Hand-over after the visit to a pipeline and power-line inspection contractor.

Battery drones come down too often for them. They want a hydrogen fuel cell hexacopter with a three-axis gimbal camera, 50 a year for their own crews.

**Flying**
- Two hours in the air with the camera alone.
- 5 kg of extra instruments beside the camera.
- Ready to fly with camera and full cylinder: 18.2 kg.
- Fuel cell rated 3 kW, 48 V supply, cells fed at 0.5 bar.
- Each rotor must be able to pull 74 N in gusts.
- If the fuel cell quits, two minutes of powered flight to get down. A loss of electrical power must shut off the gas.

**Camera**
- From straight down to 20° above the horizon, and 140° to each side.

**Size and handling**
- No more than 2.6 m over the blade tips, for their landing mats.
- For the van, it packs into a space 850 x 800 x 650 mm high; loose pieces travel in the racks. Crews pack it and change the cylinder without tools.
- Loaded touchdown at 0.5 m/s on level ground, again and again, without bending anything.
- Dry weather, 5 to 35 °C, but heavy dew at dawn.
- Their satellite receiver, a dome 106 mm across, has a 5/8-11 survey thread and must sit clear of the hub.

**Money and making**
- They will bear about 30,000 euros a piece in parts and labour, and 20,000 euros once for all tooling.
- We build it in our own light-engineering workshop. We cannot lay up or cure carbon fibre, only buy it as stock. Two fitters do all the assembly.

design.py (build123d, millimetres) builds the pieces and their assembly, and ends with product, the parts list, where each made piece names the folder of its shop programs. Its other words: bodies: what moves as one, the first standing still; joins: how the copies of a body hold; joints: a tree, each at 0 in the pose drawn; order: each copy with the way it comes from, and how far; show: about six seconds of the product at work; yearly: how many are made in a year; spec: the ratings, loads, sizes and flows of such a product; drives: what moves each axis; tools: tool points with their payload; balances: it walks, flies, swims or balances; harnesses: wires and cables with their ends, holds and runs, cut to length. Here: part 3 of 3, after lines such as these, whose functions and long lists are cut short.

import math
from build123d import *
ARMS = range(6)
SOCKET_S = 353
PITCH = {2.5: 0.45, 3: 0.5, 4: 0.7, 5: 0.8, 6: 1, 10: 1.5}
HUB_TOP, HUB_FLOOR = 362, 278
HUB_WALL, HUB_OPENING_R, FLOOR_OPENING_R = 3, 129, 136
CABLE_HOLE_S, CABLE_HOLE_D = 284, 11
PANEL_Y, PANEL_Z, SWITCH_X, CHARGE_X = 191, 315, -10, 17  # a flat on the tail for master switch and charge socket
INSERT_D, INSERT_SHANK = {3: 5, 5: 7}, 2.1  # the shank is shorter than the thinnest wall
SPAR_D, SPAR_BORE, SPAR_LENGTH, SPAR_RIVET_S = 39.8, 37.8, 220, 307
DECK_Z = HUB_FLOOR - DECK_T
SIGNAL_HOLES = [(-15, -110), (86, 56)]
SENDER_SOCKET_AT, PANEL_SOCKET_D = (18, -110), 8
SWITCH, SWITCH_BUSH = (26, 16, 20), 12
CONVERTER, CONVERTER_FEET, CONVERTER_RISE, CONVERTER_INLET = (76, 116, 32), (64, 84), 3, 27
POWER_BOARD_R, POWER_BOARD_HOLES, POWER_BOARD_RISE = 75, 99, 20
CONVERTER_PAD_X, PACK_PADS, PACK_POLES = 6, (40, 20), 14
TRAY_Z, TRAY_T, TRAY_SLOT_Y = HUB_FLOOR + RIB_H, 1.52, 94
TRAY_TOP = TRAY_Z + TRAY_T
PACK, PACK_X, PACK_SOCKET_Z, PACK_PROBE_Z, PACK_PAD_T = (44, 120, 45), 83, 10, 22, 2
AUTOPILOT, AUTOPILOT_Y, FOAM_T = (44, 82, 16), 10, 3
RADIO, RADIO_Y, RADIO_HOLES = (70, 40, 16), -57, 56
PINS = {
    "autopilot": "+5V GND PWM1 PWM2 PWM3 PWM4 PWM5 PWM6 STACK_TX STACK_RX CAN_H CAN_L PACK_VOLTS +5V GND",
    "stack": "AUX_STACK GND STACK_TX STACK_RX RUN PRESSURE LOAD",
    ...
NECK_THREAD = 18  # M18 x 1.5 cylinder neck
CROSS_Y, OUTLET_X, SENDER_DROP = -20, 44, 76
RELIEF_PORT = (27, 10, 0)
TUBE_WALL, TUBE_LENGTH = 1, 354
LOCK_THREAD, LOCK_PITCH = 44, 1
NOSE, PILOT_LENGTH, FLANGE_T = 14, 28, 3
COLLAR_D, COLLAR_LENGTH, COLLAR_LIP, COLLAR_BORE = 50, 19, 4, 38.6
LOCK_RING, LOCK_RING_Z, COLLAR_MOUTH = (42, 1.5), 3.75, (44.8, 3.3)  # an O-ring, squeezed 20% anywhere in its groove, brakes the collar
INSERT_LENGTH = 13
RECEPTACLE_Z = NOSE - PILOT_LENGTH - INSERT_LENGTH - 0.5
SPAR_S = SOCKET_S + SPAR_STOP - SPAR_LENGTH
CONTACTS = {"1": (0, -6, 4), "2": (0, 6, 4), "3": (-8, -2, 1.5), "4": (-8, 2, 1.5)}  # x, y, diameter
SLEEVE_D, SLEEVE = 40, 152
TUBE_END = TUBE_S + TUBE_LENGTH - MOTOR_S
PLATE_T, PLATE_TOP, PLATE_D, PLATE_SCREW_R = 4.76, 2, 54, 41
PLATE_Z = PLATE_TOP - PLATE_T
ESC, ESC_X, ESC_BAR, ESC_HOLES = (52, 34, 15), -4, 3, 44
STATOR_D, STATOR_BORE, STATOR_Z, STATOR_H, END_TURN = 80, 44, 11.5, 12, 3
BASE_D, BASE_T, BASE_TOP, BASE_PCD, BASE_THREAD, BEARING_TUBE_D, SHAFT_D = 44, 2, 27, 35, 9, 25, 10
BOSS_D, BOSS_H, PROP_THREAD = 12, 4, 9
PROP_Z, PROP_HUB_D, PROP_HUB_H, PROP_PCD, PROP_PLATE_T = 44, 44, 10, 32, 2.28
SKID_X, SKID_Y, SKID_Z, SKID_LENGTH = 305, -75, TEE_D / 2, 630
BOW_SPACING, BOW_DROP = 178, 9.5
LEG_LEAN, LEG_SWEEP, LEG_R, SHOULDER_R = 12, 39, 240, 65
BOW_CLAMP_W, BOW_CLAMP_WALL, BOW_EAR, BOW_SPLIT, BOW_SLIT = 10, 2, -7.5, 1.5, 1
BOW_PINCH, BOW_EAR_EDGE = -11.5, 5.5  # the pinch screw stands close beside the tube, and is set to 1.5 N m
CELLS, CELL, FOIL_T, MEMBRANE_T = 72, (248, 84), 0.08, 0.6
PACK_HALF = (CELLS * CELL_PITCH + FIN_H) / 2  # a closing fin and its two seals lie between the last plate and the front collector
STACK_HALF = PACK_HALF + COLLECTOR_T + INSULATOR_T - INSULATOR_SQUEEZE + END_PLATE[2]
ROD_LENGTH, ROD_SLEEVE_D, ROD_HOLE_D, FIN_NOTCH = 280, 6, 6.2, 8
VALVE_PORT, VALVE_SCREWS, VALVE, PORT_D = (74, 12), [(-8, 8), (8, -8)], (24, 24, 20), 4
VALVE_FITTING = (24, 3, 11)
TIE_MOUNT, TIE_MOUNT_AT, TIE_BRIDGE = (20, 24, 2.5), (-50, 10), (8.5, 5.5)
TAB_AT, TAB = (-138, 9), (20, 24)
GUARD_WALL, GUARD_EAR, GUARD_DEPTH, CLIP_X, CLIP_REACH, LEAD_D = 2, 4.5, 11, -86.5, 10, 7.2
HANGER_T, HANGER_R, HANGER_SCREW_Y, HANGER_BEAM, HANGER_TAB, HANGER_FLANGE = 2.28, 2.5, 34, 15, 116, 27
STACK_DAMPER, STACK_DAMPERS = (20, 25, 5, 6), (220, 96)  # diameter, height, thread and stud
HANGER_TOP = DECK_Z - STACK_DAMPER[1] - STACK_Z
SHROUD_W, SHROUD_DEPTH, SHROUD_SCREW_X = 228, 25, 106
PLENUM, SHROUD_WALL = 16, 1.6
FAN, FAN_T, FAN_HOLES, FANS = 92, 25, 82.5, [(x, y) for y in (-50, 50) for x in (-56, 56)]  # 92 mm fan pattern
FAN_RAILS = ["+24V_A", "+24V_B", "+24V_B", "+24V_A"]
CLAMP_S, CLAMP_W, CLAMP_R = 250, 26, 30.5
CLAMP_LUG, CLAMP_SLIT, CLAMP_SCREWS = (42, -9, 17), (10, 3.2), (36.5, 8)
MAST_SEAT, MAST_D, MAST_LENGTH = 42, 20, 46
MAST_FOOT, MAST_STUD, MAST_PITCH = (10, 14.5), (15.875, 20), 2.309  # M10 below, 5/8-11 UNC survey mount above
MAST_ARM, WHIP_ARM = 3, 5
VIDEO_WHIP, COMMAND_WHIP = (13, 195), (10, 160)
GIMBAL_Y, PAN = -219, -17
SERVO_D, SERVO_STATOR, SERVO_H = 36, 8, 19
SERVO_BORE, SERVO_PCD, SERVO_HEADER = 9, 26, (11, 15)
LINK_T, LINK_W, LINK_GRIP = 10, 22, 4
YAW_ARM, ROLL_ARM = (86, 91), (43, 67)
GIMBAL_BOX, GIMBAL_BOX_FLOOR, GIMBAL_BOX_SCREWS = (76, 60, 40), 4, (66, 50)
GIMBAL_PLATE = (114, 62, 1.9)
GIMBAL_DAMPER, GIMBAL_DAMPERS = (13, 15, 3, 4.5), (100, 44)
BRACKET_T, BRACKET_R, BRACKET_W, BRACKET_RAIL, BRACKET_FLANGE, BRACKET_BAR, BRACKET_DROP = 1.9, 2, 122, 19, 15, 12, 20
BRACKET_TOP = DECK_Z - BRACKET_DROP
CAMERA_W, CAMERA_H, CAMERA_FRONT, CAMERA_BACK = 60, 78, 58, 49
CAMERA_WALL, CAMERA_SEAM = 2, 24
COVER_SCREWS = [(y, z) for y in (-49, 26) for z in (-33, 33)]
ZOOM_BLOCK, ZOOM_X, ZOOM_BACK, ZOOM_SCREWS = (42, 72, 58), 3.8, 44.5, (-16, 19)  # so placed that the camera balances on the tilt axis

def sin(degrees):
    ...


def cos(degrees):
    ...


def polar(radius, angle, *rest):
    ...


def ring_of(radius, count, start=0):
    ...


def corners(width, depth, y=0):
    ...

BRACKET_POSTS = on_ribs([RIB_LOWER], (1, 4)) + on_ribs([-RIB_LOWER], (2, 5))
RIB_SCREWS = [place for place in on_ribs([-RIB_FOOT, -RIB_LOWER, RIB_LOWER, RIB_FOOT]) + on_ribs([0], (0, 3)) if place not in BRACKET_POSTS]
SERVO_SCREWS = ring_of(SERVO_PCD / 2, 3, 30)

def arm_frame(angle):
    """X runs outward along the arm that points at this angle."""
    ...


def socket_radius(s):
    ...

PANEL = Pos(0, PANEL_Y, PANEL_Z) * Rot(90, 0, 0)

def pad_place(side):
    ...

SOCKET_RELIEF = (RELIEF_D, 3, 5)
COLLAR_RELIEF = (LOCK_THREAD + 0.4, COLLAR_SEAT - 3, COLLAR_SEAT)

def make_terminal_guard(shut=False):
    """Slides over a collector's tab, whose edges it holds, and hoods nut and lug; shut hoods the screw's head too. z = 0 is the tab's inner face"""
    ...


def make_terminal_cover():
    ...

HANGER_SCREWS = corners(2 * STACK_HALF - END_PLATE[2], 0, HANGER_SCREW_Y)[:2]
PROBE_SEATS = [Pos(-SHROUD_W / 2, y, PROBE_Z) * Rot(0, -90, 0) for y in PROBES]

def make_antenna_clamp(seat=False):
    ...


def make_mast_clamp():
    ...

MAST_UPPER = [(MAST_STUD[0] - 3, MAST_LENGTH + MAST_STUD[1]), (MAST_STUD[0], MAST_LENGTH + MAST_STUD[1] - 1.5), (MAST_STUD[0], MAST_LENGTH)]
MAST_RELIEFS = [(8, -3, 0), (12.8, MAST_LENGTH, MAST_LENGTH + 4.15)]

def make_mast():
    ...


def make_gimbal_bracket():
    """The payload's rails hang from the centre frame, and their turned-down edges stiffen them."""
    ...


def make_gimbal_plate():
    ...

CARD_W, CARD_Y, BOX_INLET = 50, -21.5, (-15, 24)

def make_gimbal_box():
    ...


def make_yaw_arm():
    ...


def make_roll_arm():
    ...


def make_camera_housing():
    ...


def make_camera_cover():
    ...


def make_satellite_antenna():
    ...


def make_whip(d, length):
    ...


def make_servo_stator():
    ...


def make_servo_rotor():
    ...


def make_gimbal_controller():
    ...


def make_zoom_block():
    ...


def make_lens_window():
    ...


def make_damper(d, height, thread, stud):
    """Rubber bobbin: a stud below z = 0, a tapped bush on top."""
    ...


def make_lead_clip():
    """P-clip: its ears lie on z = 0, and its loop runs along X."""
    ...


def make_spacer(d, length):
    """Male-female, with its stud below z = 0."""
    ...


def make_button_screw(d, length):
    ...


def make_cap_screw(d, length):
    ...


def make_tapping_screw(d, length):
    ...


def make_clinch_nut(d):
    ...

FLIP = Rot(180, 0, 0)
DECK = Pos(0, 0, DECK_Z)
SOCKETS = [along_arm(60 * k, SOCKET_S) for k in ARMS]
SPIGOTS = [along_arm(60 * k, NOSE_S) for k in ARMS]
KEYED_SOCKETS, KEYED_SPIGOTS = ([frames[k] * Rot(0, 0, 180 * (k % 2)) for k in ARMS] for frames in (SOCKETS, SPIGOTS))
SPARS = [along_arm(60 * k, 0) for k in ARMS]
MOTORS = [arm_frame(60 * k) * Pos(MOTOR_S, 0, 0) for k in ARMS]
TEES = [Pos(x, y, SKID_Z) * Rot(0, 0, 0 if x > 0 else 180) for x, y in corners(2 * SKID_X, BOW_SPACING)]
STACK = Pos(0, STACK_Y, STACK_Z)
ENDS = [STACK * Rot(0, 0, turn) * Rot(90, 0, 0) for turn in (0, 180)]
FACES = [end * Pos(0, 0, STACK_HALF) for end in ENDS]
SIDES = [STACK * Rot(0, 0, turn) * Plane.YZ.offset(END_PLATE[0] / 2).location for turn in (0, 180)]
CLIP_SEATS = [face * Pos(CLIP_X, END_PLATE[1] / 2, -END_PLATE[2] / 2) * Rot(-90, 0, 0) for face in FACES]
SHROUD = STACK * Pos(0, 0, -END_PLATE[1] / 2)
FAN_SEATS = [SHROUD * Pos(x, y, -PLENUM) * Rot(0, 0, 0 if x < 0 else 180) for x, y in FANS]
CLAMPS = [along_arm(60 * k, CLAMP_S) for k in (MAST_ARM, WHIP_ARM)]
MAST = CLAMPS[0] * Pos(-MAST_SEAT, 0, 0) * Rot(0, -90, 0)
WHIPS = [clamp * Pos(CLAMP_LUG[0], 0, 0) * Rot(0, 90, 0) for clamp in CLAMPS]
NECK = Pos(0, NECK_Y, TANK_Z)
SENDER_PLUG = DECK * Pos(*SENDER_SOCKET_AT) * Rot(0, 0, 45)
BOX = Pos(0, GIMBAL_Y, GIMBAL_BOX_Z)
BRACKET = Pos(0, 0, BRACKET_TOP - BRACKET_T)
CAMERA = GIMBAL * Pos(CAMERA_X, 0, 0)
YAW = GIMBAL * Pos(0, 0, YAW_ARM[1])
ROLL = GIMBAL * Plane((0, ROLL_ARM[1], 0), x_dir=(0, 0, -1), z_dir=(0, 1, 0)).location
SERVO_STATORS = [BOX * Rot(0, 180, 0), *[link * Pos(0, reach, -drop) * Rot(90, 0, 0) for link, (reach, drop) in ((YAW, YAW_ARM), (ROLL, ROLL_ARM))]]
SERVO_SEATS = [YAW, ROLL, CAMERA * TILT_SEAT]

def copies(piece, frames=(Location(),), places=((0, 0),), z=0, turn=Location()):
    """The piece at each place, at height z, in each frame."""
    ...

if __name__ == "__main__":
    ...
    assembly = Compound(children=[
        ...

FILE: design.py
        *copies(make_button_screw(5, 8), [STACK], corners(*STACK_DAMPERS), HANGER_TOP - HANGER_T, FLIP),  # Damper screw
        *copies(make_button_screw(4, 8), SIDES, HANGER_SCREWS[:1], HANGER_T),  # Hanger screw
        ENDS[0] * Pos(0, 0, PACK_HALF) * make_terminal_guard(),  # Terminal guard-1
        ENDS[1] * Pos(0, 0, PACK_HALF) * make_terminal_cover(),  # Terminal cover-1
        *copies(make_button_screw(4, 12), SIDES, HANGER_SCREWS[1:], HANGER_T + GUARD_EAR),  # Guard screw
        *copies(make_lead_clip(), CLIP_SEATS),  # Lead clip
        *copies(make_button_screw(3, 8), CLIP_SEATS, z=2),  # Clip screw

        CLAMPS[0] * make_mast_clamp(),  # Mast clamp-1
        CLAMPS[1] * make_antenna_clamp(),  # Antenna clamp-1
        *copies(make_cap_screw(3, 16), [c * Pos(CLAMP_SCREWS[0], 0, 0) * Rot(-90, 0, 0) for c in CLAMPS], ring_of(CLAMP_SCREWS[1], 2, 90), CLAMP_LUG[2]),  # Pinch screw
        MAST * make_mast(),  # Mast-1
        MAST * Pos(0, 0, MAST_LENGTH) * make_satellite_antenna(),  # Satellite antenna-1
        WHIPS[0] * make_whip(*COMMAND_WHIP),  # Command whip-1
        WHIPS[1] * make_whip(*VIDEO_WHIP),  # Video whip-1

        *copies(make_spacer(4, BRACKET_DROP), [DECK], BRACKET_POSTS, turn=FLIP),  # Bracket post
        BRACKET * make_gimbal_bracket(),  # Gimbal bracket-1
        *copies(make_clinch_nut(3), [BRACKET], corners(*GIMBAL_DAMPERS, GIMBAL_Y), turn=FLIP),  # Bracket nut
        *copies(make_button_screw(4, 8), [BRACKET], BRACKET_POSTS, turn=FLIP),  # Bracket screw
        *copies(make_damper(*GIMBAL_DAMPER), [BOX], corners(*GIMBAL_DAMPERS), GIMBAL_BOX[2] - GIMBAL_DAMPER[1]),  # Gimbal damper
        *copies(make_gimbal_plate(), [BOX], z=GIMBAL_BOX[2]),  # Gimbal plate
        *copies(make_button_screw(3, 6), [BOX], corners(*GIMBAL_DAMPERS), GIMBAL_BOX[2] + GIMBAL_PLATE[2]),  # Gimbal screw
        BOX * make_gimbal_box(),  # Gimbal box-1
        *copies(make_tapping_screw(2.9, 9.5), [BOX], corners(*GIMBAL_BOX_SCREWS), GIMBAL_BOX[2] + GIMBAL_PLATE[2]),  # Box screw
        BOX * make_gimbal_controller(),  # Gimbal controller-1
        *copies(make_servo_stator(), SERVO_STATORS),  # Servo stator
        *copies(make_servo_rotor(), SERVO_SEATS, z=SERVO_H, turn=Rot(0, 180, 0)),  # Servo rotor
        *copies(make_button_screw(2.5, 8), SERVO_STATORS, SERVO_SCREWS, -LINK_GRIP, FLIP),  # Stator screw
        *copies(make_button_screw(2.5, 8), SERVO_SEATS, SERVO_SCREWS, -LINK_GRIP, FLIP),  # Rotor screw
        YAW * make_yaw_arm(),  # Yaw arm-1
        ROLL * make_roll_arm(),  # Roll arm-1
        CAMERA * make_camera_housing(),  # Camera housing-1
        CAMERA * make_camera_cover(),  # Camera cover-1
        *copies(make_tapping_screw(2.2, 9.5), [CAMERA * Plane.YZ.location], COVER_SCREWS, CAMERA_SEAM + 3),  # Cover screw
        CAMERA * Pos(ZOOM_X, 0, 0) * make_zoom_block(),  # Zoom block-1
        *copies(make_button_screw(2.5, 8), [CAMERA], [(ZOOM_X, y) for y in ZOOM_SCREWS], -ZOOM_BLOCK[2] / 2 - LINK_GRIP, FLIP),  # Block screw
        CAMERA * Plane.XZ.offset(CAMERA_FRONT).location * make_lens_window(),  # Lens window-1
    ])


# ---- The product

UP, DOWN, LEFT, RIGHT, FORE, AFT = [0, 0, 1], [0, 0, -1], [-1, 0, 0], [1, 0, 0], [0, -1, 0], [0, 1, 0]
TAN, BLACK, CHARCOAL, CARBON = "#d4b183 paint", "black paint", "#26262a paint", "#37373c plastic"
BLACK_ANODISED, GREY_ANODISED = "#1e1e21 anodised", "#4a4b50 anodised"


def point(frame, x=0, y=0, z=0):
    return [round(v, 3) for v in (frame * Pos(x, y, z)).position]


def way(frame, direction=UP):
    return [round(v, 6) for v in (frame * Pos(*direction)).position - frame.position]


def named(piece, count, batch=0):
    """The names of one batch of count copies."""
    return [f"{piece}-{batch * count + n + 1}" for n in range(count)]


def put(what, source, travel=30):
    return {"put": [what] if isinstance(what, str) else what, "from": source, "travel": travel}


def group(name, first, *steps):
    return {"group": name, "steps": [{"put": [first] if isinstance(first, str) else first}, *steps]}


def thread(male, d, start, end, pitch=None):
    return {"male": male, "d": d, "pitch": pitch or PITCH[d], "from": start, "to": end}


def axial(male, d, z0, z1, places=((0, 0),), pitch=None):
    return [thread(male, d, [x, y, z0], [x, y, z1], pitch) for x, y in places]


def unit(name, material, finish, grams, threads=(), **more):
    return {"bought": name, "material": material, "finish": finish, "grams": grams, **({"threads": threads} if threads else {}), **more}


# The cells' titanium foils go out for a vapour coat of carbon, which keeps their contact faces from oxidising
ALLOY, SHEET, FOIL = "aluminium 6061-T6", "aluminium 5052-H32", "titanium grade 2"
MADE = {
    "Hub": ("PA6", TAN), "Deck": (ALLOY, BLACK_ANODISED), "Spar rib": (ALLOY, "aluminium"), "Tray": (ALLOY, BLACK_ANODISED),
    "Power board": ("FR4", "green plastic"), "Foam pad": ("foam", "dark grey plastic"), "Pack pad": ("foam", "dark grey plastic"),
    "Saddle": ("PA12", CHARCOAL), "Saddle pad": ("rubber EPDM", "black rubber"), "Arm socket": (ALLOY, BLACK_ANODISED),
    "Arm spigot": (ALLOY, BLACK_ANODISED), "Lock collar": (ALLOY, GREY_ANODISED), "Motor pod": ("PA12", TAN), "Motor plate": (ALLOY, "aluminium"),
    "Bipolar plate": (FOIL, "titanium"), "Cathode fin": (FOIL, "titanium"),
    "Anode gasket": ("silicone", "black rubber"), "Manifold seal": ("silicone", "black rubber"),
    "Propeller plate": (ALLOY, GREY_ANODISED), "Leg bow": (ALLOY, CHARCOAL), "Bow clamp": (ALLOY, BLACK_ANODISED),
    "Bow seat": (ALLOY, BLACK_ANODISED), "Skid tee": ("PA12", CHARCOAL), "Collector": ("copper", "copper"), "Terminal guard": ("PA12", "black plastic"),
    "Terminal cover": ("PA12", "black plastic"), "Insulator": ("silicone", "#b5523b plastic"), "End plate": (ALLOY, "aluminium"),
    "Stack controller": ("FR4", "green plastic"), "Controller case": ("PA12", "black plastic"), "Controller cover": ("PA12", "black plastic"),
    "Fan shroud": ("PA12", "black plastic"), "Stack hanger": (SHEET, BLACK_ANODISED), "Mast clamp": (ALLOY, "aluminium"),
    "Antenna clamp": (ALLOY, "aluminium"), "Mast": (ALLOY, "aluminium"), "Gimbal bracket": (SHEET, BLACK_ANODISED),
    "Gimbal plate": (ALLOY, BLACK_ANODISED), "Gimbal box": ("PA12", BLACK), "Yaw arm": ("PA12", CHARCOAL), "Roll arm": ("PA12", CHARCOAL),
    "Camera housing": ("PA12", CHARCOAL), "Camera cover": ("PA12", CHARCOAL),
}

PLANNED_THREADS = {
    "Arm socket": axial(True, LOCK_THREAD, NOSE, SOCKET_RELIEF[2], pitch=LOCK_PITCH),
    "Lock collar": axial(False, LOCK_THREAD, COLLAR_MOUTH[1], COLLAR_RELIEF[1], pitch=LOCK_PITCH),
    "Mast": axial(True, MAST_FOOT[0], -MAST_FOOT[1], MAST_RELIEFS[0][1]) + axial(True, MAST_STUD[0], MAST_UPPER[0][1], MAST_RELIEFS[1][2], pitch=MAST_PITCH),
    "Bow seat": [thread(False, 4, [BOW_PINCH, BOW_SPLIT, 0], [BOW_PINCH, BOW_DROP, 0])],
    "Mast clamp": [thread(False, MAST_FOOT[0], [-MAST_SEAT, 0, 0], [-socket_radius(CLAMP_S), 0, 0])],
}
# Every screw and stud that goes into metal without a lock nut is set with medium threadlocker
STANDARD = {
    "ISO7380 M2.5x8": ["Stator screw", "Rotor screw", "Block screw"],
    "ISO7380 M3x6": ["Board screw", "Converter screw", "Radio screw", "Spreader screw", "Gimbal screw"],
    "ISO7380 M3x8": ["Deck screw", "Socket screw", "Clip screw", "Mount screw"], "ISO7380 M3x20": ["Propeller screw"], "ISO7380 M3x30": ["Controller screw"],
    "ISO7380 M4x8": ["Rib screw", "Tray screw", "Hanger screw", "Bracket screw"], "ISO7380 M4x12": ["Motor screw", "Guard screw"],
    "ISO7380 M4x16": ["Bow pinch screw"], "ISO7380 M4x25": ["Bow screw"], "ISO7380 M5x8": ["Damper screw"], "ISO7380 M5x10": ["Terminal screw"],
    "ISO4762 M3x8": ["Pod screw"], "ISO4762 M3x10": ["Shroud screw"], "ISO4762 M3x16": ["Pinch screw"],
    "ISO4762 M3x25": ["Valve screw"], "ISO4762 M5x20": ["Saddle screw"],
    "TAPPING 2.2x9.5": ["Cover screw"], "TAPPING 2.9x9.5": ["Box screw"], "TAPPING 3.5x32": ["Fan screw"],
    "ISO10511 M4": ["Rod nut"], "ISO7040 M5": ["Terminal nut"], "DIN137 M4": ["Rod washer"],
    "CLINCH M3": ["Bracket nut"], "CLINCH M5": ["Damper nut"], "ISO4035 M8x1": ["Sender nut", "Charge nut"],
    "ORING {}x{}".format(*LOCK_RING): ["Lock ring"], "ISO2338 2x6": ["Plug pin"],
    f"STANDOFF M3x{POWER_BOARD_RISE}": ["Board standoff"], f"ROD M4x{ROD_LENGTH}": ["Tie rod"], "ISO2338 3x6": ["Key pin", "Spar pin"],
    "ISO4035 M12x1": ["Switch nut"],
}
MOTOR = "brushless outrunner motor 8012 with bearings and propeller seat, 24 slots 28 poles, 100 rpm/V, 48 V 30 A"
SERVO = "hollow-shaft brushless gimbal servo motor 36 x 19 with bearings, end stops, magnetic encoder and CAN driver, 24 V 4 W"
FAN_UNIT = "axial fan 92 x 25 with brushless motor, guard, PWM input and tacho, 24 V 6 W"
PANEL_THREAD = dict(d=PANEL_SOCKET_D, pitch=1)
PANEL_SOCKET_THREADS = axial(True, z0=-3, z1=-10, **PANEL_THREAD) + axial(True, z0=0, z1=8, **PANEL_THREAD)
UNITS = {
    "Motor stator": unit(MOTOR, "copper", "copper", 225, axial(False, 4, PLATE_TOP, PLATE_TOP + BASE_THREAD, ring_of(BASE_PCD / 2, 4, 45))),
    "Magnet rotor": unit(MOTOR, "aluminium", BLACK_ANODISED, 125, axial(False, 3, PROP_Z, PROP_Z - PROP_THREAD, ring_of(PROP_PCD / 2, 4, 45))),
    "Propeller CCW": unit("carbon propeller 29 x 9.5 inch, anticlockwise", "carbon fibre", CARBON, 102),
    "Propeller CW": unit("carbon propeller 29 x 9.5 inch, clockwise", "carbon fibre", CARBON, 102),
    "Arm tube": unit(f"roll-wrapped carbon tube 38 x 36, gloss, cut to {TUBE_LENGTH} and drilled", "carbon fibre", BLACK, 63),
    "Pod sleeve": unit(f"roll-wrapped telescoping carbon tube 40 x 38, cut to {SLEEVE + TUBE_END}, drilled and painted", "carbon fibre", TAN, 18),
    "Spar": unit(f"roll-wrapped carbon tube 40 x 1, sanded finish, cut to {SPAR_LENGTH} and drilled", "carbon fibre", CARBON, 42),
    "Skid": unit(f"roll-wrapped carbon tube 14 x 11, cut to {SKID_LENGTH}", "carbon fibre", CHARCOAL, 58),
    **{f"{joint} rivet": unit(f"closed-end blind rivet 3 x {length}, stainless", "stainless steel", "stainless steel", 0.6, set=True)
       for joint, length in (("Spar", 10), ("Spigot", 6), ("Pod", 8))},
    "Deck insert": unit("flanged press-in threaded insert M3, knurled", "brass", "brass", 1, axial(False, 3, -INSERT_SHANK, 3)),
    "Saddle insert": unit("flanged press-in threaded insert M5, knurled", "brass", "brass", 3, axial(False, 5, -INSERT_SHANK, 5)),
    "Speed controller": unit("sensorless brushless speed controller (ESC) 24 to 80 V 40 A, potted, with heat spreader", "aluminium", "dark grey paint", 45),
    "Arm receptacle": unit("blind-mate connector insert, female, 2 x 40 A + 2 signal, floating contacts", "PBT", "yellow plastic", 14),
    "Arm plug": unit("blind-mate connector insert, male, 2 x 40 A + 2 signal", "PBT", "yellow plastic", 12),
    "Autopilot": unit("flight controller with IMU and barometer, 5 V 3 W", "ABS", "orange plastic", 50),
    "Radio": unit("command and video radio link, 12 V 7 W", "aluminium", "aluminium", 75, axial(False, 3, 0, 7, ring_of(RADIO_HOLES / 2, 2))),
    "Buffer pack": unit("lithium polymer battery 6S 22.2 V 3300 mAh 45C with AS150 poles, balancer and thermistor", "plastic", "#2c4f9e plastic", 510),
    "Converter": unit("fuel cell buck-boost DC/DC converter and lithium charger, 30 to 75 V 80 A in, 42 to 50 V 60 A out, sealed, with input and output fuses, "
                      "load disconnect and CAN", "aluminium", BLACK_ANODISED, 350, axial(False, 3, 0, -7, corners(*CONVERTER_FEET))),
    "Master switch": unit("sealed toggle switch with locking lever, 72 V DC 5 A", "PBT", "black plastic", 22, axial(True, SWITCH_BUSH, 0, -11, pitch=1)),
    "Pack strap": unit("hook-and-loop strap 20 x 250", "webbing", "black plastic", 5, flexible=True),
    "Hydrogen cylinder": unit("carbon-wrapped hydrogen cylinder 12 L 350 bar, 196 x 550, filled", "carbon fibre", "#2b2b30 paint", 3690, axial(False, NECK_THREAD, 0, 25, pitch=1.5)),
    "Regulator": unit("hydrogen cylinder valve and regulator 350 to 0.5 bar with fill port, thermal relief, excess-flow valve and pressure sender", "aluminium", "chrome", 300,
                      [thread(True, NECK_THREAD, [0, 0, 0], [0, 20, 0], 1.5), thread(False, 5, *[[RELIEF_PORT[0], CROSS_Y + RELIEF_PORT[1] - depth, 0] for depth in (0, 6)])]),
    "Cylinder strap": unit("cam-buckle webbing strap 20 x 800", "webbing", "black plastic", 35, flexible=True),
    "Membrane": unit("PEM membrane electrode assembly 248 x 84 with diffusion layers", "PET", "#8a6a3c plastic", 7),
    "Rod sleeve": unit("PTFE insulating sleeve 6 x 4", "PTFE", "white plastic", 8),
    "Solenoid valve": unit("hydrogen solenoid valve, normally closed, flanged with face seal, 6 mm push-in, 24 V 2 W", "stainless steel", "#6b5548 paint", 55),
    "Test elbow": unit("push-in elbow M5 x 6 mm with blanking plug", "PBT", "#2f5f9f plastic", 6, axial(True, 5, 0, -4)),
    "Relief valve": unit("relief valve M5, 0.9 bar", "brass", "brass", 10, axial(True, 5, 0, -4)),
    "Fan frame": unit(FAN_UNIT, "PBT", "black plastic", 70),
    "Fan impeller": unit(FAN_UNIT, "PBT", "black plastic", 30),
    "Air probe": unit("NTC temperature probe 10k, 4 x 40", "stainless steel", "stainless steel", 3),
    "Stack damper": unit("fail-safe rubber bobbin mount 20 x 25, M5 male-female", "rubber", "black rubber", 15, axial(True, 5, 0, -STACK_DAMPER[3]) + axial(False, 5, 25, 16.5)),
    "Gimbal damper": unit("rubber bobbin mount 13 x 15, M3 male-female", "rubber", "black rubber", 4, axial(True, 3, 0, -GIMBAL_DAMPER[3]) + axial(False, 3, 15, 9.9)),
    "Bracket post": unit("hexagon spacer M4 x 20, male-female", "aluminium", BLACK_ANODISED, 2.3, axial(True, 4, 0, -8) + axial(False, 4, 20, 13)),
    "Lead clip": unit("P-clip for 7 mm cable, heat-stabilised nylon", "PA66", "black plastic", 0.6),
    "Tie mount": unit("screw-on cable tie mount 20 x 24 for a releasable tie, heat-stabilised nylon", "PA66", "black plastic", 1.4),
    "Controller spacer": unit("hexagon spacer M3 x 12, male-female", "brass", "brass", 2.5, axial(True, 3, 0, -5) + axial(False, 3, 12, 5)),
    "Power grommet": unit("rubber grommet 22 x 27", "rubber", "black rubber", 2),
    "Signal grommet": unit("rubber grommet 9 x 13", "rubber", "black rubber", 1),
    "Skid cap": unit("domed rubber end plug for tube 14 x 11", "rubber", "black rubber", 2),
    "Sender socket": unit("M8 3-pin panel socket, sealed", "brass", "chrome", 6, PANEL_SOCKET_THREADS),
    "Charge socket": unit("M8 4-pin panel socket, sealed, 60 V 4 A", "brass", "chrome", 6, PANEL_SOCKET_THREADS),
    "Charge cap": unit("M8 sealing cap", "PA66", "black plastic", 1, axial(False, z0=-3, z1=-11, **PANEL_THREAD)),
    "Sender plug": unit("M8 3-pin angled cable plug", "brass", "chrome", 9, axial(False, z0=-3, z1=-11, **PANEL_THREAD)),
    "Satellite antenna": unit("GNSS receiver and compass in a 106 mm dome, 5/8-11 mount, 5 V 1 W", "ASA", "#d9dbe0 paint", 130,
                              axial(False, MAST_STUD[0], 0, MAST_STUD[1] + 2, pitch=MAST_PITCH)),
    "Command whip": unit("whip antenna 900 MHz, M6 stud, with pigtail", "TPU", "black plastic", 16, axial(True, 6, 0, -6)),
    "Video whip": unit("whip antenna 2.4 GHz, M6 stud, with pigtail", "TPU", "black plastic", 24, axial(True, 6, 0, -6)),
    "Servo stator": unit(SERVO, "aluminium", BLACK, 42, axial(False, 2.5, 0, 5.5, SERVO_SCREWS)),
    "Servo rotor": unit(SERVO, "aluminium", BLACK, 28, axial(False, 2.5, SERVO_H, SERVO_H - 5.5, SERVO_SCREWS)),
    "Gimbal controller": unit("three-axis gimbal controller card with video port, 24 V 2 W", "FR4", "light grey plastic", 14),
    "Zoom block": unit("zoom block camera 18x with IMU, 24 V 4 W", "aluminium", "dark grey paint", 220,
                       axial(False, 2.5, -ZOOM_BLOCK[2] / 2, 5.5 - ZOOM_BLOCK[2] / 2, [(0, y) for y in ZOOM_SCREWS])),
    "Lens window": unit("coated glass window 34 x 2", "glass", "#1f3a44 glass", 4.5),
}
PIECES = {
    **{name: {"folder": name.lower().replace(" ", "_"), "material": material, "finish": finish} for name, (material, finish) in MADE.items()},
    **{name: {"bought": standard} for standard, names in STANDARD.items() for name in names},
    **UNITS,
}
for name, threads in PLANNED_THREADS.items():
    PIECES[name]["threads"] = threads


def propeller(k):
    return f"Propeller {'CW' if k % 2 else 'CCW'}-{k // 2 + 1}"


def rotor_body(k):
    return [f"Magnet rotor-{k + 1}", propeller(k), f"Propeller plate-{k + 1}", *named("Propeller screw", 4, k)]


def arm_joins(k):
    """Every bond between rib and motor is abraded and primed, and has a rivet or dowel that clocks it and backs it up."""
    bonds = [("Spar", "Spar rib"), ("Spar", "Arm socket"), ("Arm plug", "Arm spigot"), ("Arm tube", "Arm spigot"),
             ("Pod sleeve", "Arm tube"), ("Motor pod", "Pod sleeve")]
    dowels = [("Spar pin", "Spar rib"), ("Key pin", "Arm spigot"), ("Plug pin", "Arm plug")]
    rivets = [("Spar rivet", "Spar"), ("Spigot rivet", "Arm spigot"), ("Pod rivet", "Arm tube")]
    return [[f"Arm socket-{k + 1}", "Hub-1", "glue"],
            *[[f"{a}-{k + 1}", f"{b}-{k + 1}", how] for pairs, how in ((bonds, "glue"), (dowels, "press"), (rivets, "stake")) for a, b in pairs]]


JOINS = [
    *[[copy, "Hub-1", "press"] for copy in named("Deck insert", 12) + named("Saddle insert", 2)],
    *[[copy, "Deck-1", "press"] for copy in named("Damper nut", 4) + named("Board standoff", 4)],
    *[[copy, "Gimbal bracket-1", "press"] for copy in named("Bracket nut", 4)],
    # Pads and autopilot stick by double-sided tape
    ["Foam pad-1", "Tray-1", "glue"], ["Autopilot-1", "Foam pad-1", "glue"],
    *[[f"{pad}-{n}", bed, "glue"] for pad, bed in (("Pack pad", "Tray-1"), ("Saddle pad", "Saddle-1")) for n in (1, 2)],
    # The straps close by hook-and-loop and by cam buckles, and open by hand to change a pack or the cylinder
    *[[f"Pack strap-{n}", held, "tie"] for n in (1, 2) for held in (f"Buffer pack-{n}", "Tray-1")],
    *[[f"Cylinder strap-{n}", held, "tie"] for n in (1, 2) for held in ("Hydrogen cylinder-1", "Saddle-1")],
    *[join for k in ARMS for join in arm_joins(k)],
    *[[f"{piece}-{k + 1}", f"Leg bow-{k // 2 + 1}", how] for piece, how in (("Bow seat", "clamp"), ("Bow clamp", "clamp"), ("Skid tee", "glue")) for k in range(4)],
    *[[f"{piece}-{k + 1}", f"Skid-{k % 2 + 1}", how] for piece, how in (("Skid tee", "glue"), ("Skid cap", "press")) for k in range(4)],
    # The manifold seals are cut from adhesive-backed sheet, and stick to the plate behind them
    *[[seal, f"Bipolar plate-{k}" if k else "Collector-2", "glue"] for k in range(CELLS + 1) for seal in named("Manifold seal", 2, k)],
    *[[probe, "Fan shroud-1", "glue"] for probe in named("Air probe", 2)], ["Lens window-1", "Camera housing-1", "glue"],
    ["Mast clamp-1", "Hub-1", "clamp"], ["Antenna clamp-1", "Hub-1", "clamp"],
]


def hub_steps():
    steps = [{"put": ["Hub-1"]},
             *[{"put": [f"Deck insert-{k + 1}"], "path": [[0, 0, 10], polar(-40, 15 + 30 * k, 0), [0, 0, 90]]} for k in range(12)],
             *[{"put": [f"Saddle insert-{k + 1}"], "path": [[0, 0, -10], polar(-40, 180 * k, 0), [0, 0, 30]]} for k in range(2)],
             put("Charge socket-1", AFT), *[{"put": [copy], "path": [[0, -100, 0], [0, 0, 70]]} for copy in ("Charge nut-1", "Master switch-1")],
             put(["Switch nut-1", "Charge cap-1"], AFT),
             group("deck", "Deck-1", put(named("Damper nut", 4), UP),
                   put([*named("Board standoff", 4), "Power grommet-1", *named("Signal grommet", 2), "Sender socket-1"], DOWN),
                   put("Converter-1", DOWN), put(["Sender nut-1", *named("Converter screw", 4)], UP), put("Power board-1", UP), put(named("Board screw", 4), UP),
                   put(named("Spar rib", 6), UP), put([*named("Rib screw", len(RIB_SCREWS)), *named("Bracket post", 4)], DOWN)),
             put("@deck", DOWN, 70), put(named("Deck screw", 12), DOWN)]
    for k in ARMS:
        n, out, up, down = k + 1, way(SOCKETS[k]), way(MOTORS[k]), way(MOTORS[k], DOWN)
        steps += [group(f"spar {n}", f"Arm socket-{n}", put(f"Spar-{n}", way(SOCKETS[k], DOWN), 40)), put(f"@spar {n}", out, SOCKET_S - SPAR_S + 10),
                  put(f"Spar pin-{n}", up, 50), put(f"Spar rivet-{n}", down), put(f"Arm receptacle-{n}", out, 50), put(f"Socket screw-{n}", up),
                  put(f"Lock ring-{n}", out, 20)]
    return steps + [
        group("tray", "Tray-1", put(["Foam pad-1", "Radio-1", *named("Pack pad", 2)], UP), put(["Autopilot-1", *named("Buffer pack", 2)], UP),
              put(named("Radio screw", 2), DOWN), {"put": named("Pack strap", 2), "in_place": "threaded"})]


def gear_steps():
    steps = [put(named("Bow seat", 4), DOWN), put(named("Leg bow", 2), DOWN), put(named("Bow clamp", 4), DOWN),
             put([*named("Bow screw", 4), *named("Bow pinch screw", 4)], DOWN)]
    steps += [put(f"Skid tee-{k + 1}", way(tee * Rot(0, -LEG_LEAN, 0), DOWN)) for k, tee in enumerate(TEES)]
    return steps + [put(named("Skid", 2), FORE, SKID_LENGTH), put(named("Skid cap", 2), FORE), put(named("Skid cap", 2, 1), AFT),
                    group("rails", "Gimbal bracket-1", put(named("Bracket nut", 4), DOWN), put(named("Gimbal damper", 4), UP)),
                    put("@rails", DOWN), put(named("Bracket screw", 4), DOWN)]


def stack_steps():
    """The loose pile is longer than the rods: it is laid up between the fences of a press, which closes it before the front nuts go on."""
    cells = [layer for k in range(CELLS) for layer in (named("Manifold seal", 2, k), f"Cathode fin-{k + 1}", f"Membrane-{k + 1}",
                                                       f"Anode gasket-{k + 1}", f"Bipolar plate-{k + 1}")]
    layers = ["Insulator-2", "Collector-2", *cells, named("Manifold seal", 2, CELLS), f"Cathode fin-{CELLS + 1}", "Collector-1", "Insulator-1", "End plate-1"]
    return [
        group("shroud", "Fan shroud-1", *[put([f"Fan frame-{n}", f"Fan impeller-{n}"], DOWN) for n in range(1, 5)], put(named("Fan screw", 16), DOWN, 40),
              put(named("Air probe", 2), LEFT, 50)),
        group("stack", "End plate-2", put(named("Tie rod", 6), FORE), put(named("Rod washer", 6, 1), AFT), put(named("Rod nut", 6, 1), AFT),
              put(named("Rod sleeve", 6), FORE, ROD_LENGTH), *[put(layer, FORE, ROD_LENGTH) for layer in layers],
              put(named("Rod washer", 6), FORE), put(named("Rod nut", 6), FORE),
              put(["Solenoid valve-1", "Test elbow-1", "Terminal screw-1", "Tie mount-1"], FORE), put([*named("Valve screw", 2), "Mount screw-1"], FORE),
              put("Terminal nut-1", AFT),
              put(["Solenoid valve-2", "Test elbow-2", "Terminal screw-2", *named("Controller spacer", 4)], AFT), put(named("Valve screw", 2, 1), AFT),
              put("Terminal nut-2", FORE), *[put(f"{piece}-1", AFT) for piece in ("Controller case", "Stack controller", "Controller cover")],
              put(named("Controller screw", 4), AFT), put(named("Lead clip", 2), UP), put(named("Clip screw", 2), UP),
              put("@shroud", DOWN), put(named("Shroud screw", 4), DOWN, 40)),
        put(named("Stack damper", 4), DOWN), put(named("Stack hanger", 2), DOWN), put(named("Damper screw", 4), DOWN),
        put("@stack", DOWN, 60), put("Hanger screw-1", RIGHT, 12), put("Hanger screw-2", LEFT, 12),
        put("Terminal cover-1", RIGHT), put("Guard screw-1", RIGHT, 12),
        {"put": ["Terminal guard-1"], "path": [[-21, 0, 0], [0, 0, -40]]}, put("Guard screw-2", LEFT, 12)]


def gimbal_steps():
    def servo(k):
        return [put([f"Servo stator-{k + 1}", f"Servo rotor-{k + 1}"], way(SERVO_SEATS[k])), put(named("Rotor screw", 3, k), way(SERVO_SEATS[k], DOWN), 20)]

    def hang(what, k):
        return [put(what, way(SERVO_STATORS[k]), 20), put(named("Stator screw", 3, k), way(SERVO_STATORS[k], DOWN), 50)]

    right = way(CAMERA, RIGHT)
    return [
        group("camera", "Camera housing-1", *servo(2), put("Lens window-1", way(CAMERA, FORE)), put("Zoom block-1", right, 60),
              put(named("Block screw", 2), DOWN), put("Camera cover-1", right), put(named("Cover screw", 4), right)),
        group("roll arm", "Roll arm-1", *servo(1)),
        group("yaw arm", "Yaw arm-1", *servo(0)),
        group("gimbal", "Gimbal box-1", *hang("@yaw arm", 0), *hang("@roll arm", 1), *hang("@camera", 2),
              put("Gimbal controller-1", UP, 40), put("Gimbal plate-1", UP), put(named("Box screw", 4), UP)),
        put("@gimbal", FORE, 150), put(named("Gimbal screw", 4), UP, 8)]


def antenna_steps():
    steps = []
    for k, (clamp, whip) in enumerate((("Mast clamp-1", "Command whip-1"), ("Antenna clamp-1", "Video whip-1"))):
        steps += [put(clamp, way(CLAMPS[k]), 140), put(named("Pinch screw", 2, k), way(CLAMPS[k], AFT)), put(whip, way(WHIPS[k]))]
    return steps + [put("Mast-1", way(MAST)), put("Satellite antenna-1", way(MAST))]


def arm_steps(k):
    n, out, up, down = k + 1, way(SPIGOTS[k]), way(MOTORS[k]), way(MOTORS[k], DOWN)
    return [
        group(f"motor {n}", f"Motor plate-{n}", put([f"Motor stator-{n}", f"Magnet rotor-{n}"], up), put(named("Motor screw", 4, k), down),
              put(f"Speed controller-{n}", down), put(named("Spreader screw", 2, k), down)),
        group(f"arm {n}", f"Arm spigot-{n}", put(f"Key pin-{n}", way(KEYED_SPIGOTS[k], LEFT)), put(f"Arm tube-{n}", out, 60),
              put(f"Lock collar-{n}", out, TUBE_LENGTH + COLLAR_LENGTH), put(f"Pod sleeve-{n}", out, 110), put(f"Motor pod-{n}", out, 45),
              put([f"Spigot rivet-{n}", f"Pod rivet-{n}"], down),
              put(f"@motor {n}", up, 60), put(named("Pod screw", 4, k), down, 45), put(f"Arm plug-{n}", way(SPIGOTS[k], DOWN)), put(f"Plug pin-{n}", down)),
        put(f"@arm {n}", out, 45)]


ORDER = [
    *hub_steps(), *gear_steps(), *stack_steps(), *gimbal_steps(), *antenna_steps(),
    put("@tray", UP, 60), put(named("Tray screw", 12), UP, 60),
    *[step for k in ARMS for step in arm_steps(k)],
    *[put(what, way(MOTORS[k])) for k in ARMS for what in (propeller(k), f"Propeller plate-{k + 1}", named("Propeller screw", 4, k))],
    group("saddle", "Saddle-1", put("Saddle pad-1", way(pad_place(-1))), put("Saddle pad-2", way(pad_place(1)))),
    put("@saddle", UP), put(named("Saddle screw", 2), UP, 50),
    group("regulator", "Regulator-1", put("Relief valve-1", AFT)),
    group("fuel", "Hydrogen cylinder-1", put("@regulator", FORE)), put("@fuel", UP, 80),
    # The straps are threaded through the saddle before it goes on, and only buckled at this step
    {"put": named("Cylinder strap", 2), "in_place": "threaded"},
    {"put": ["Sender plug-1"], "path": [[0, 0, -10], [0, -25, 0], [0, 0, -25], [300, 0, 0]]},
]

# Supply rails
#   STACK  72 cells of 159 cm2, 47 V at 64 A: 3 kW at 0.65 V and 0.4 A/cm2 a cell (70 V unloaded). The rear collector lies on the cathode end and is plus.
#          AWG6 to the converter, and to nothing else. The fans take its 2.8 kW of heat away in 0.1 m3/s of air, which warms by 24 K.
#   BAT    two 6S packs in series, 42 to 50 V, behind an 80 A fuse, on AWG8. The converter holds them at 49.2 V with up to 60 A, and by their shunt and
#          thermistors lets them take 6 A at the most. They give nothing in a hover, 82 A for seconds at full thrust, and 60 A for a landing of
#          two minutes without the stack, in which the autopilot holds them to 100 A. They also take up what a braked propeller gives back.
#   BUS    BAT behind the drive switch of three MOSFETs: each speed controller by a 25 A fuse, XT60 and AWG14 silicone wire, which bears 29 A
#          (8.3 A hovering with full payload, 13 A at the rated torque, 23.5 A at the peak on 42 V).
#   AUX    BAT behind a 3 A fuse and the master switch, 1.7 A: the three rails below, and the stack controller, whose two 24 V rails feed fans, valves and relay.
#          The stack controller takes its 0.8 A behind a 1.25 A fuse (AUX_STACK), so that a short at the stack leaves autopilot and drives alive.
#   +24V   0.75 A behind a 1 A fuse: gimbal controller, three gimbal servos and camera.
#   +12V   0.6 A behind a 1 A fuse: radio. A regulator of 0.1 A makes the pressure sender's 5 V from it.
#   +5V    0.8 A: autopilot and satellite antenna alone.
# Each motor takes three AWG16 phases from its speed controller, whose throttle pair comes from the autopilot by the power board.
# The gimbal servos carry their own drivers and encoders on one CAN line. Air probes, fan tachos and sender report to the stack controller.
# Off: without AUX the drive switch opens, the converter parts from the stack (LOAD falls) and the inlet valve shuts.
# Stop: the radio raises STOP, which opens the drive switch, and drops RUN, which shuts the gas by a relay. A broken wire shuts only the gas.
LOOM = ["red", "black", "yellow", "green", "white", "blue", "orange", "violet", "grey", "brown"]


def wires(start, end, nets, size, amps):
    """Pin to pin; the first two wires carry the supply."""
    return [[net, f"{start}.{n + 1}", f"{end}.{n + 1}", f"{size} {LOOM[n if n < 10 else n - 8]}", amps if n < 2 else 0.01] for n, net in enumerate(nets.split())]


def power_board(ref, **more):
    return {"board": "Power board-1", "ref": ref, **more}


def controller(ref):
    return {"board": "Stack controller-1", "ref": ref}


def end_on(copy, by, frame, at, out, row=None, **more):
    return {"on": copy, "by": by, "at": point(frame, *at), "out": way(frame, out), **({"row": way(frame, row)} if row else {}), **more}


def taped(copy, at, along):
    return {"by": "tape", "on": copy, "at": at, "along": along}


def link(name, after, a, b, via, holds=None, cover=None, **conductors):
    """A harness of one run from a to b."""
    run = {"via": ["a", *via, "b"], **({"cover": cover} if cover else {})}
    return {"name": name, "after": after, "ends": {"a": a, "b": b}, "holds": holds or {}, "runs": [run], **conductors}


def cable(kind, d, **more):
    return [{"kind": kind, "d": d, "from": "a", "to": "b", **more}]


def cores(nets, amps):
    return [[net, str(n + 1), str(n + 1), LOOM[n], amps if n < 2 else 0.01] for n, net in enumerate(nets.split())]


def arm_harnesses(k):
    n, esc_z = k + 1, PLATE_Z - ESC_BAR - 6

    def contacts(copy, frame, z, out):
        return end_on(copy, "solder", frame, (0, 0, z), out, AFT, after=copy, pins={pin: point(frame, x, y, z) for pin, (x, y, _) in CONTACTS.items()})

    def feed(plus, minus, throttle, ground):
        return [[f"ARM{n}", plus, "b.1", "AWG14 silicone red", 13], ["GND", minus, "b.2", "AWG14 silicone black", 13],
                [f"PWM{n}", throttle, "b.3", "AWG26 silicone white", 0.01], ["GND", ground, "b.4", "AWG26 silicone black", 0.01]]

    return [
        {"name": f"Feed {n}", "after": f"Arm receptacle-{n}",
         "ends": {"power": power_board(f"J{10 + n}"), "throttle": power_board(f"J{20 + n}"), "b": contacts(f"Arm receptacle-{n}", SOCKETS[k], RECEPTACLE_Z, DOWN)},
         "holds": {"fork": {"at": point(SPARS[k], 9, 0, SPAR_S + 30), "along": way(SPARS[k])}},
         "runs": [["power", 47, "fork"], {"via": ["throttle", 60, "fork"], "cover": "twisted"}, {"via": ["fork", 200, "b"], "cover": "braid"}],
         "wires": feed("power.2", "power.1", "throttle.1", "throttle.2")},
        link(f"Arm {n}", f"@motor {n}", end_on(f"Speed controller-{n}", "solder", MOTORS[k], (ESC_X - ESC[0] / 2, 0, esc_z), LEFT, AFT, pitch=4, after=f"Speed controller-{n}"),
             contacts(f"Arm plug-{n}", SPIGOTS[k], INSERT_LENGTH - PILOT_LENGTH, UP), [450], cover="braid", wires=feed("a.1", "a.2", "a.3", "a.4")),
        link(f"Phases {n}", f"Speed controller-{n}", end_on(f"Speed controller-{n}", "solder", MOTORS[k], (ESC_X + ESC[0] / 2, 0, esc_z), RIGHT, AFT, pitch=4),
             end_on(f"Motor stator-{n}", "lead", MOTORS[k], (34, 0, STATOR_Z - END_TURN), DOWN, AFT, pitch=4), [29],
             wires=[[phase, f"a.{p}", f"b.{p}", f"AWG16 silicone {colour}", 19] for p, (phase, colour) in enumerate(zip("UVW", ("red", "yellow", "black")), 1)]),
    ]


AUTOPILOT_BACK = Pos(0, AUTOPILOT_Y + AUTOPILOT[1] / 2, TRAY_TOP + FOAM_T + 8)
RADIO_FRONT = Pos(0, RADIO_Y - RADIO[1] / 2, TRAY_TOP + 7)


def through_spar(k, side):
    """Along a spar, beside the arm's feed, and down through its cable hole."""
    return [point(arm_frame(60 * k), s, side * y, z) for s, y, z in ((SPAR_S, 11, 7), (180, 13, 2), (CABLE_HOLE_S - 24, 10, -3), (CABLE_HOLE_S, 2, -26))]


def hub_harnesses():
    """The leads are plugged to the power board while the frame is open, and to what stands on the tray once that is screwed down."""
    closed = "Tray screw-12"

    def pack(n, name, side, minus, plus, pads):
        end = Pos(side * PACK_X, PACK[1] / 2, TRAY_TOP + PACK_PAD_T)
        x, y, z = side * PACK_PADS[0], PACK_PADS[1], TRAY_TOP + PACK_PAD_T + PACK_SOCKET_Z
        poles = end_on(f"Buffer pack-{n}", "bullet", end, (0, 2, PACK_SOCKET_Z), AFT, RIGHT, pitch=PACK_POLES, amps=75, mm2=8.7, after=closed,
                       keyed="AS150: plus is male, minus female")
        return [link(name, "Power board-1", power_board(f"J{n + 2}", out=UP), poles, [170, [x, y + 3, 335], [x, 50, z], [x, 80, z], [side * 61, 99, z]],
                     wires=[[minus, pads[0], "b.1", "AWG8 silicone black", 60], [plus, pads[1], "b.2", "AWG8 silicone red", 60]]),
                link(f"{name} probe", "Power board-1", power_board(f"J{17 + n}"), end_on(f"Buffer pack-{n}", "JST GH 2", end, (0, 0, PACK_PROBE_Z), AFT, RIGHT, after=closed),
                     [135, [side * 96, 66, 312], [side * 106, 76, 336], [side * 96, 84, 358]], cover="twisted", wires=wires("a", "b", f"HEAT{n} GND", "AWG28 silicone", 0.001))]

    def outlet(n, name, net, colour, side):
        return link(name, "Power board-1", power_board(f"J{n}", out=DOWN), end_on("Converter-1", "lead", DECK, (side * CONVERTER_PAD_X, 0, -CONVERTER_RISE), UP), [24],
                    wires=[[net, "a.1", "b.1", f"AWG6 silicone {colour}", 60]])

    panel = {"name": "Panel", "after": "@deck",
             "ends": {"a": power_board("J17"),
                      "switch": end_on("Master switch-1", "solder", PANEL, (SWITCH_X, 0, HUB_WALL + SWITCH[2]), UP, RIGHT, pitch=8, after="Master switch-1"),
                      "charge": end_on("Charge socket-1", "solder", PANEL, (CHARGE_X, 0, 8), UP, RIGHT, pitch=2.5, after="Charge nut-1")},
             "holds": {"deck": taped("Deck-1", [0, 124, HUB_FLOOR + 2.4], AFT)},
             "runs": [["a", 60, "deck"], ["deck", 65, "switch"], ["deck", 80, "charge"]],
             "wires": [[net, f"a.{n}", end, f"AWG22 silicone {colour}", amps] for n, (net, end, colour, amps) in enumerate(zip(
                 PINS["panel"].split(), ("switch.1", "switch.2", "charge.1", "charge.2"), ("red", "orange", "yellow", "black"), (1.7, 1.7, 2, 2)), 1)]}
    coax = cable("RG178 coax", 1.8)
    return [
        *pack(1, "Upper pack", 1, "LINK", "BAT", ("a.2", "a.1")), *pack(2, "Lower pack", -1, "MINUS", "MID", ("a.1", "a.2")), panel,
        outlet(1, "Converter plus", "BAT", "red", 1), outlet(2, "Converter minus", "GND", "black", -1),
        link("Converter control", "Power board-1", power_board("J10"), end_on("Converter-1", "lead", DECK, (0, -6.5, -CONVERTER_RISE), UP, RIGHT, pitch=1.3),
             [125, polar(92, -30, 292), polar(70, -30, 284), [14, -14, 286]], wires=wires("a", "b", PINS["converter"], "AWG28 silicone", 0.01)),
        link("Autopilot", "Power board-1", power_board("J5"), end_on("Autopilot-1", "JST GH 15", AUTOPILOT_BACK, (8, 0, 0), AFT, RIGHT, after=closed),
             [95, [6, TRAY_SLOT_Y + 2, 318], [6, TRAY_SLOT_Y, TRAY_Z]], wires=wires("a", "b", PINS["autopilot"], "AWG28 silicone", 0.8)),
        link("Radio", "Power board-1", power_board("J7"), end_on("Radio-1", "JST GH 7", RADIO_FRONT, (0, 0, 0), FORE, RIGHT, after=closed),
             [65, [0, -TRAY_SLOT_Y - 2, 318], [0, -TRAY_SLOT_Y - 1, TRAY_Z]], cover="braid", wires=wires("a", "b", PINS["radio"], "AWG26 silicone", 0.6)),
        link("Sender socket", "Power board-1", power_board("J9"), end_on("Sender socket-1", "solder", DECK, (*SENDER_SOCKET_AT, 8), UP, RIGHT, pitch=2),
             [41], wires=wires("a", "b", PINS["sender"], "AWG26 silicone", 0.02)),
        link("Command aerial", "Command whip-1", end_on("Radio-1", "SMA", RADIO_FRONT, (-24, -4, 0), FORE, keyed="reverse polarity", after=closed),
             end_on("Command whip-1", "lead", WHIPS[0], (-COMMAND_WHIP[0] / 2, 0, 7), LEFT),
             [465, [-16, -130, 334], [-10, -100, 322], [-30, -56, 322], [-80, -18, 319], *through_spar(MAST_ARM, 1)], cables=coax),
        link("Video aerial", "Video whip-1", end_on("Radio-1", "SMA", RADIO_FRONT, (24, -4, 0), FORE, after=closed),
             end_on("Video whip-1", "lead", WHIPS[1], (-VIDEO_WHIP[0] / 2, 0, 7), LEFT),
             [415, [16, -130, 334], [12, -90, 322], [32, -60, 320], *through_spar(WHIP_ARM, 1)], cables=coax),
        link("Satellite antenna", "Satellite antenna-1", end_on("Autopilot-1", "JST GH 6", AUTOPILOT_BACK, (-12, 0, 0), AFT, RIGHT, after=closed),
             end_on("Satellite antenna-1", "lead", MAST, (0, -18, MAST_LENGTH + 5), DOWN),
             [470, [-11, TRAY_SLOT_Y, TRAY_Z], [-24, 72, 321], [-80, 20, 319], *through_spar(MAST_ARM, -1),
              point(arm_frame(60 * MAST_ARM), CABLE_HOLE_S - 8, -26, -38), "ring", 100],
             {"ring": taped("Mast clamp-1", point(CLAMPS[0], 0, -CLAMP_R - 2), way(MAST))}, cables=cable("6x0.08 cable", 3.2, amps=0.2)),
    ]

def stack_harnesses():
    def lead(name, n, net, colour, length):
        """Long enough to be plugged to the converter while the stack is held 45 below its place."""
        end = DECK * Rot(0, 0, 180 * (n - 1))
        inlet = end_on("Converter-1", "bullet", end, (0, -CONVERTER[1] / 2 - 2, -CONVERTER_INLET), FORE, amps=110, mm2=13.5, after="@stack",
                       keyed="8 mm bullets: plus is male, minus female")
        tab = end_on(f"Terminal nut-{n}", "ring M5", ENDS[n - 1], (*TAB_AT, PACK_HALF), AFT, DOWN)
        clip = {"by": f"Lead clip-{n}", "at": point(CLIP_SEATS[n - 1], 0, -CLIP_REACH, LEAD_D / 2 + 1), "along": way(CLIP_SEATS[n - 1], LEFT)}
        return link(name, f"Lead clip-{n}", inlet, tab, [length, point(CLIP_SEATS[n - 1], 50, -CLIP_REACH, 6), "clip", 80], {"clip": clip},
                    wires=[[net, "a.1", "b.1", f"AWG6 silicone {colour}", 64]])

    def coil(n):
        return end_on(f"Solenoid valve-{n}", "lead", FACES[n - 1] * Pos(*VALVE_PORT), (0, -42, VALVE_FITTING[2]), FORE, RIGHT, pitch=1.5)

    def valve_wires(plus, minus):
        return [[plus, "a.1", "b.1", "AWG26 silicone black", 0.1], [minus, "a.2", "b.2", "AWG26 silicone black", 0.1]]

    def hose_fitting(n):
        return end_on(f"Solenoid valve-{n}", "fitting", FACES[n - 1] * Pos(*VALVE_PORT), VALVE_FITTING, RIGHT)

    side = SHROUD_W / 2 + 1.3
    fans = {"name": "Fans", "after": "@shroud",
            "ends": {"a": controller("J2"), **{f"f{k + 1}": {"on": f"Fan frame-{k + 1}", "by": "lead", "at": point(Pos(0, 3, 0) * seat, FAN / 2 + 3, 0, -6),
                                                             "out": AFT, "row": UP, "pitch": 1.3} for k, seat in enumerate(FAN_SEATS)}},
            "holds": {name: taped("Fan shroud-1", point(SHROUD, 0, y, -PLENUM - r), AFT) for name, y, r in (("front", -5, 2.8), ("rear", 88, 3.9))},
            "runs": [["f1", 45, "front"], ["f2", 45, "front"], ["front", 95, "rear"], ["f3", 38, "rear"], ["f4", 38, "rear"],
                     ["rear", 110, point(SHROUD, 0, STACK_HALF, -SHROUD_DEPTH - 7), "a"]],
            "wires": [[net, f"a.{4 * k + pin}", f"f{k + 1}.{pin}", f"AWG28 silicone {LOOM[pin - 1]}", 0.25 if pin < 3 else 0.01]
                      for k, rail in enumerate(FAN_RAILS) for pin, net in enumerate((rail, "GND", f"TACHO{k + 1}", "FANS"), 1)]}
    probes = {"name": "Air probes", "after": "@shroud",
              "ends": {"a": controller("J5"), **{f"p{n}": end_on(f"Air probe-{n}", "lead", SHROUD * seat, (0, 0, 3), UP, RIGHT, pitch=1.3) for n, seat in enumerate(PROBE_SEATS, 1)}},
              "holds": {name: taped("Fan shroud-1", point(SHROUD, -side - 0.3, y, -17), AFT) for name, y in (("front", 0), ("rear", 95))},
              "runs": [["p1", 60, "front"], ["front", 100, "rear"], ["p2", 55, "rear"], ["rear", 150, point(SHROUD, -112, STACK_HALF + 12, -14), point(SHROUD, -50, STACK_HALF + 20, -8), "a"]],
              "wires": [[net, f"a.{2 * n - 2 + pin}", f"p{n}.{pin}", "AWG28 silicone white", 0.001] for n in (1, 2) for pin, net in ((1, f"AIR{n}"), (2, "GND"))]}
    return [
        fans, probes,
        lead("Stack minus", 1, "STACK_MINUS", "black", 115), lead("Stack plus", 2, "STACK_PLUS", "red", 150),
        link("Stack control", "@stack", power_board("J6"), {**controller("J1"), "fitted_in_place": True},
             [110, [*SIGNAL_HOLES[1], DECK_Z], "rail", 135, [76, 165, 240], [82, 174, 205]],
             {"rail": taped("Gimbal bracket-1", [BRACKET_W / 2 + 2.9, 108, BRACKET_TOP - 9], AFT)}, wires=wires("a", "b", PINS["stack"], "AWG24 silicone", 0.8)),
        link("Inlet valve", "@shroud", controller("J3"), coil(1),
             [148, point(SHROUD, 60, STACK_HALF + 18, -6), point(SHROUD, 116, STACK_HALF + 10, -9), "rear", 148, "front", 128, point(SHROUD, 112, -STACK_HALF - 10, -4)],
             {name: taped("Fan shroud-1", point(SHROUD, side, y, -9), FORE) for name, y in (("rear", 88), ("front", -62))}, wires=valve_wires("ARMED", "INLET")),
        link("Purge valve", "@shroud", controller("J4"), coil(2), [50], wires=valve_wires("+24V_B", "PURGE")),
        link("Feed hose", "@fuel", end_on("Regulator-1", "fitting", NECK, (OUTLET_X, CROSS_Y, 0), RIGHT), hose_fitting(1),
             [380, [72, -288, 440], [84, -268, 385], [88, -238, 325], [104, -200, 268], [128, -156, 222]], cables=cable("white PU hose", 6, colour="white")),
        link("Purge hose", "@shroud", hose_fitting(2), {"by": "open", "at": point(FACES[1], 136, -50, 40), "out": UP}, [93], cables=cable("white PU hose", 6, colour="white")),
        # Its tie is a releasable one, and opens by hand to change the cylinder
        link("Pressure sender", "Sender plug-1", end_on("Regulator-1", "lead", NECK, (0, CROSS_Y, -SENDER_DROP), DOWN),
             end_on("Sender socket-1", "M8 3", SENDER_PLUG, (-16, 0, -22), LEFT, drawn="Sender plug-1"),
             [345, [-30, -260, 345], [-70, -205, 285], [-118, -145, 212], [-100, -122, 196], "tie", 85],
             {"tie": {"tie": "Tie mount-1", "at": point(FACES[0] * Pos(*TIE_MOUNT_AT), 0, TIE_BRIDGE[0], TIE_BRIDGE[1] + 2.4), "along": [cos(25), 0, sin(25)]}},
             cables=cable("3x0.25 cable", 4.5, cores=cores(PINS["sender"], 0.02))),
    ]


def gimbal_harnesses():
    """Five fine wires go from servo to servo, and twist in the hollow shafts."""
    def socket(k):
        return end_on(f"Servo stator-{k + 1}", "JST SH 5", SERVO_STATORS[k], (0, SERVO_HEADER[1], -4), AFT, RIGHT)

    def lead(k):
        return end_on(f"Servo stator-{k + 1}", "lead", SERVO_STATORS[k], (0, SERVO_HEADER[0], -4), FORE, RIGHT, pitch=1)

    def card(x, by):
        return end_on("Gimbal controller-1", by, BOX, (x, CARD_Y + 6, 31), AFT, RIGHT)

    def through(k):
        return [point(SERVO_STATORS[k], z=z) for z in (3, SERVO_H - 2)]

    def duct(frame, reach):
        return [point(frame, 0, y, z) for y, z in ((10, -5), (reach - 16, -5), (reach - 0.5, -10.5), (reach + 5, -26))]

    def loom(amps):
        return wires("a", "b", PINS["gimbal"], "AWG30 silicone", amps)

    camera = end_on("Zoom block-1", "JST SH 5", CAMERA, (ZOOM_X - ZOOM_BLOCK[0] / 2 - 3, ZOOM_BACK - 14, 0), FORE, UP)
    first = end_on("Servo stator-1", "lead", SERVO_STATORS[0], (0, sum(SERVO_HEADER) / 2, -6), DOWN, RIGHT, pitch=1)
    return [
        link("Gimbal", "@gimbal", power_board("J8"), {**card(-14, "JST GH 5"), "after": "Gimbal controller-1"},
             [130, [*SIGNAL_HOLES[0], DECK_Z], "inlet", 43],
             {"inlet": {"by": "glue", "on": "Gimbal box-1", "at": point(BOX, BOX_INLET[0], GIMBAL_BOX[1] / 2 - 1, BOX_INLET[1] - 2.2), "along": FORE}},
             cables=cable("5x0.14 screened cable", 3.6, cores=cores(PINS["gimbal"], 0.75))),
        link("Pan servo", "Gimbal controller-1", card(0, "JST SH 5"), first, [45], wires=loom(0.67)),
        link("Roll servo", "@roll arm", lead(0), socket(1), [192, *through(0), *duct(YAW, YAW_ARM[0])], wires=loom(0.5)),
        link("Tilt servo", "@camera", lead(1), socket(2), [119, *through(1), *duct(ROLL, ROLL_ARM[0])], wires=loom(0.34)),
        link("Camera", "Zoom block-1", lead(2), camera, [63, *through(2)], wires=loom(0.17)),
    ]


HARNESSES = [*[harness for k in ARMS for harness in arm_harnesses(k)], *hub_harnesses(), *stack_harnesses(), *gimbal_harnesses()]

product = {
    "name": "Hydrogen fuel cell hexacopter with gimbal camera",
    "yearly": 50,
    "pieces": PIECES,
    "bodies": {
        "airframe": ["Hub-1"],
        **{f"rotor {k + 1}": rotor_body(k) for k in ARMS},
        "yaw arm": ["Yaw arm-1", "Servo rotor-1", "Servo stator-2", *named("Rotor screw", 3), *named("Stator screw", 3, 1)],
        "roll arm": ["Roll arm-1", "Servo rotor-2", "Servo stator-3", *named("Rotor screw", 3, 1), *named("Stator screw", 3, 2)],
        "camera": ["Camera housing-1", "Camera cover-1", "Zoom block-1", "Lens window-1", "Servo rotor-3",
                   *named("Rotor screw", 3, 2), *named("Cover screw", 4), *named("Block screw", 2)],
        **{f"impeller {n}": [f"Fan impeller-{n}"] for n in range(1, 5)},
    },
    "joins": JOINS,
    "joints": [
        *[{"name": f"propeller {k + 1}", "type": "hinge", "on": "airframe", "moves": f"rotor {k + 1}", "at": point(MOTORS[k], z=STATOR_Z + STATOR_H / 2),
           "axis": way(MOTORS[k], DOWN if k % 2 else UP)} for k in ARMS],
        {"name": "pan", "type": "hinge", "on": "airframe", "moves": "yaw arm", "at": point(YAW), "axis": UP, "range": [-160 - PAN, 160 - PAN]},
        {"name": "camera roll", "type": "hinge", "on": "yaw arm", "moves": "roll arm", "at": point(ROLL), "axis": way(CAMERA, AFT), "range": [-40, 40]},
        {"name": "tilt", "type": "hinge", "on": "roll arm", "moves": "camera", "at": point(SERVO_SEATS[2]), "axis": way(CAMERA, RIGHT), "range": [-30, 90]},
        *[{"name": f"fan {k + 1}", "type": "hinge", "on": "airframe", "moves": f"impeller {k + 1}", "at": point(seat, z=-FAN_T / 2), "axis": DOWN}
          for k, seat in enumerate(FAN_SEATS)],
    ],
    "drives": [
        # 0.095 N m per ampere: 19 A without end, 26 A at the peak, where a propeller gives 74 N at 3200 rpm. At the rated torque it gives 53 N.
        *[{"joint": f"propeller {k + 1}", "by": [f"Motor stator-{k + 1}", f"Magnet rotor-{k + 1}"], "rated": 1.8, "peak": 2.5, "speed": 19800} for k in ARMS],
        *[{"joint": joint, "by": [f"Servo stator-{k + 1}", f"Servo rotor-{k + 1}"], "rated": 0.1, "peak": 0.2, "speed": 90} for k, joint in enumerate(("pan", "camera roll", "tilt"))],
        *[{"joint": f"fan {n}", "by": [f"Fan frame-{n}", f"Fan impeller-{n}"], "rated": 0.008, "peak": 0.012, "speed": 30000} for n in range(1, 5)],
    ],
    # With wire and camera it weighs 20 kg and hovers on 1.9 kW of the stack's 3 kW, auxiliaries and converter loss included.
    "tools": [{"on": "Gimbal bracket-1", "at": [0, GIMBAL_Y, BRACKET_TOP], "payload_kg": 5}],
    "balances": True,
    "harnesses": HARNESSES,
    "order": ORDER,
    "show": [{"move": {**{f"propeller {k + 1}": 360 * turns for k in ARMS}, **{f"fan {n}": 360 * turns for n in range(1, 5)}, "pan": pan, "camera roll": roll, "tilt": tilt},
              "seconds": 1.5, "steady": True} for turns, pan, roll, tilt in ((2, 100, 0, 20), (6, 17, 25, 90), (10, -70, -25, 40), (14, 0, 0, 0))],
    "spec": {
        "grams": 18200, "volts": 48, "watts": 3000,
        "flows": [{"of": "hydrogen", "bar": 0.5, "in": point(FACES[0], *VALVE_PORT, 5), "out": point(FACES[1], *VALVE_PORT, 5)}],
        "mates": [["Propeller plate-1", f"PCD {PROP_PCD}"], ["Motor plate-1", f"PCD {BASE_PCD}"]],
        # One rotor's full thrust.
        "loads": [{"on": "Magnet rotor-1", "newtons": 74, "way": way(MOTORS[0]), "at": point(MOTORS[0], z=PROP_Z)}],
    },
}
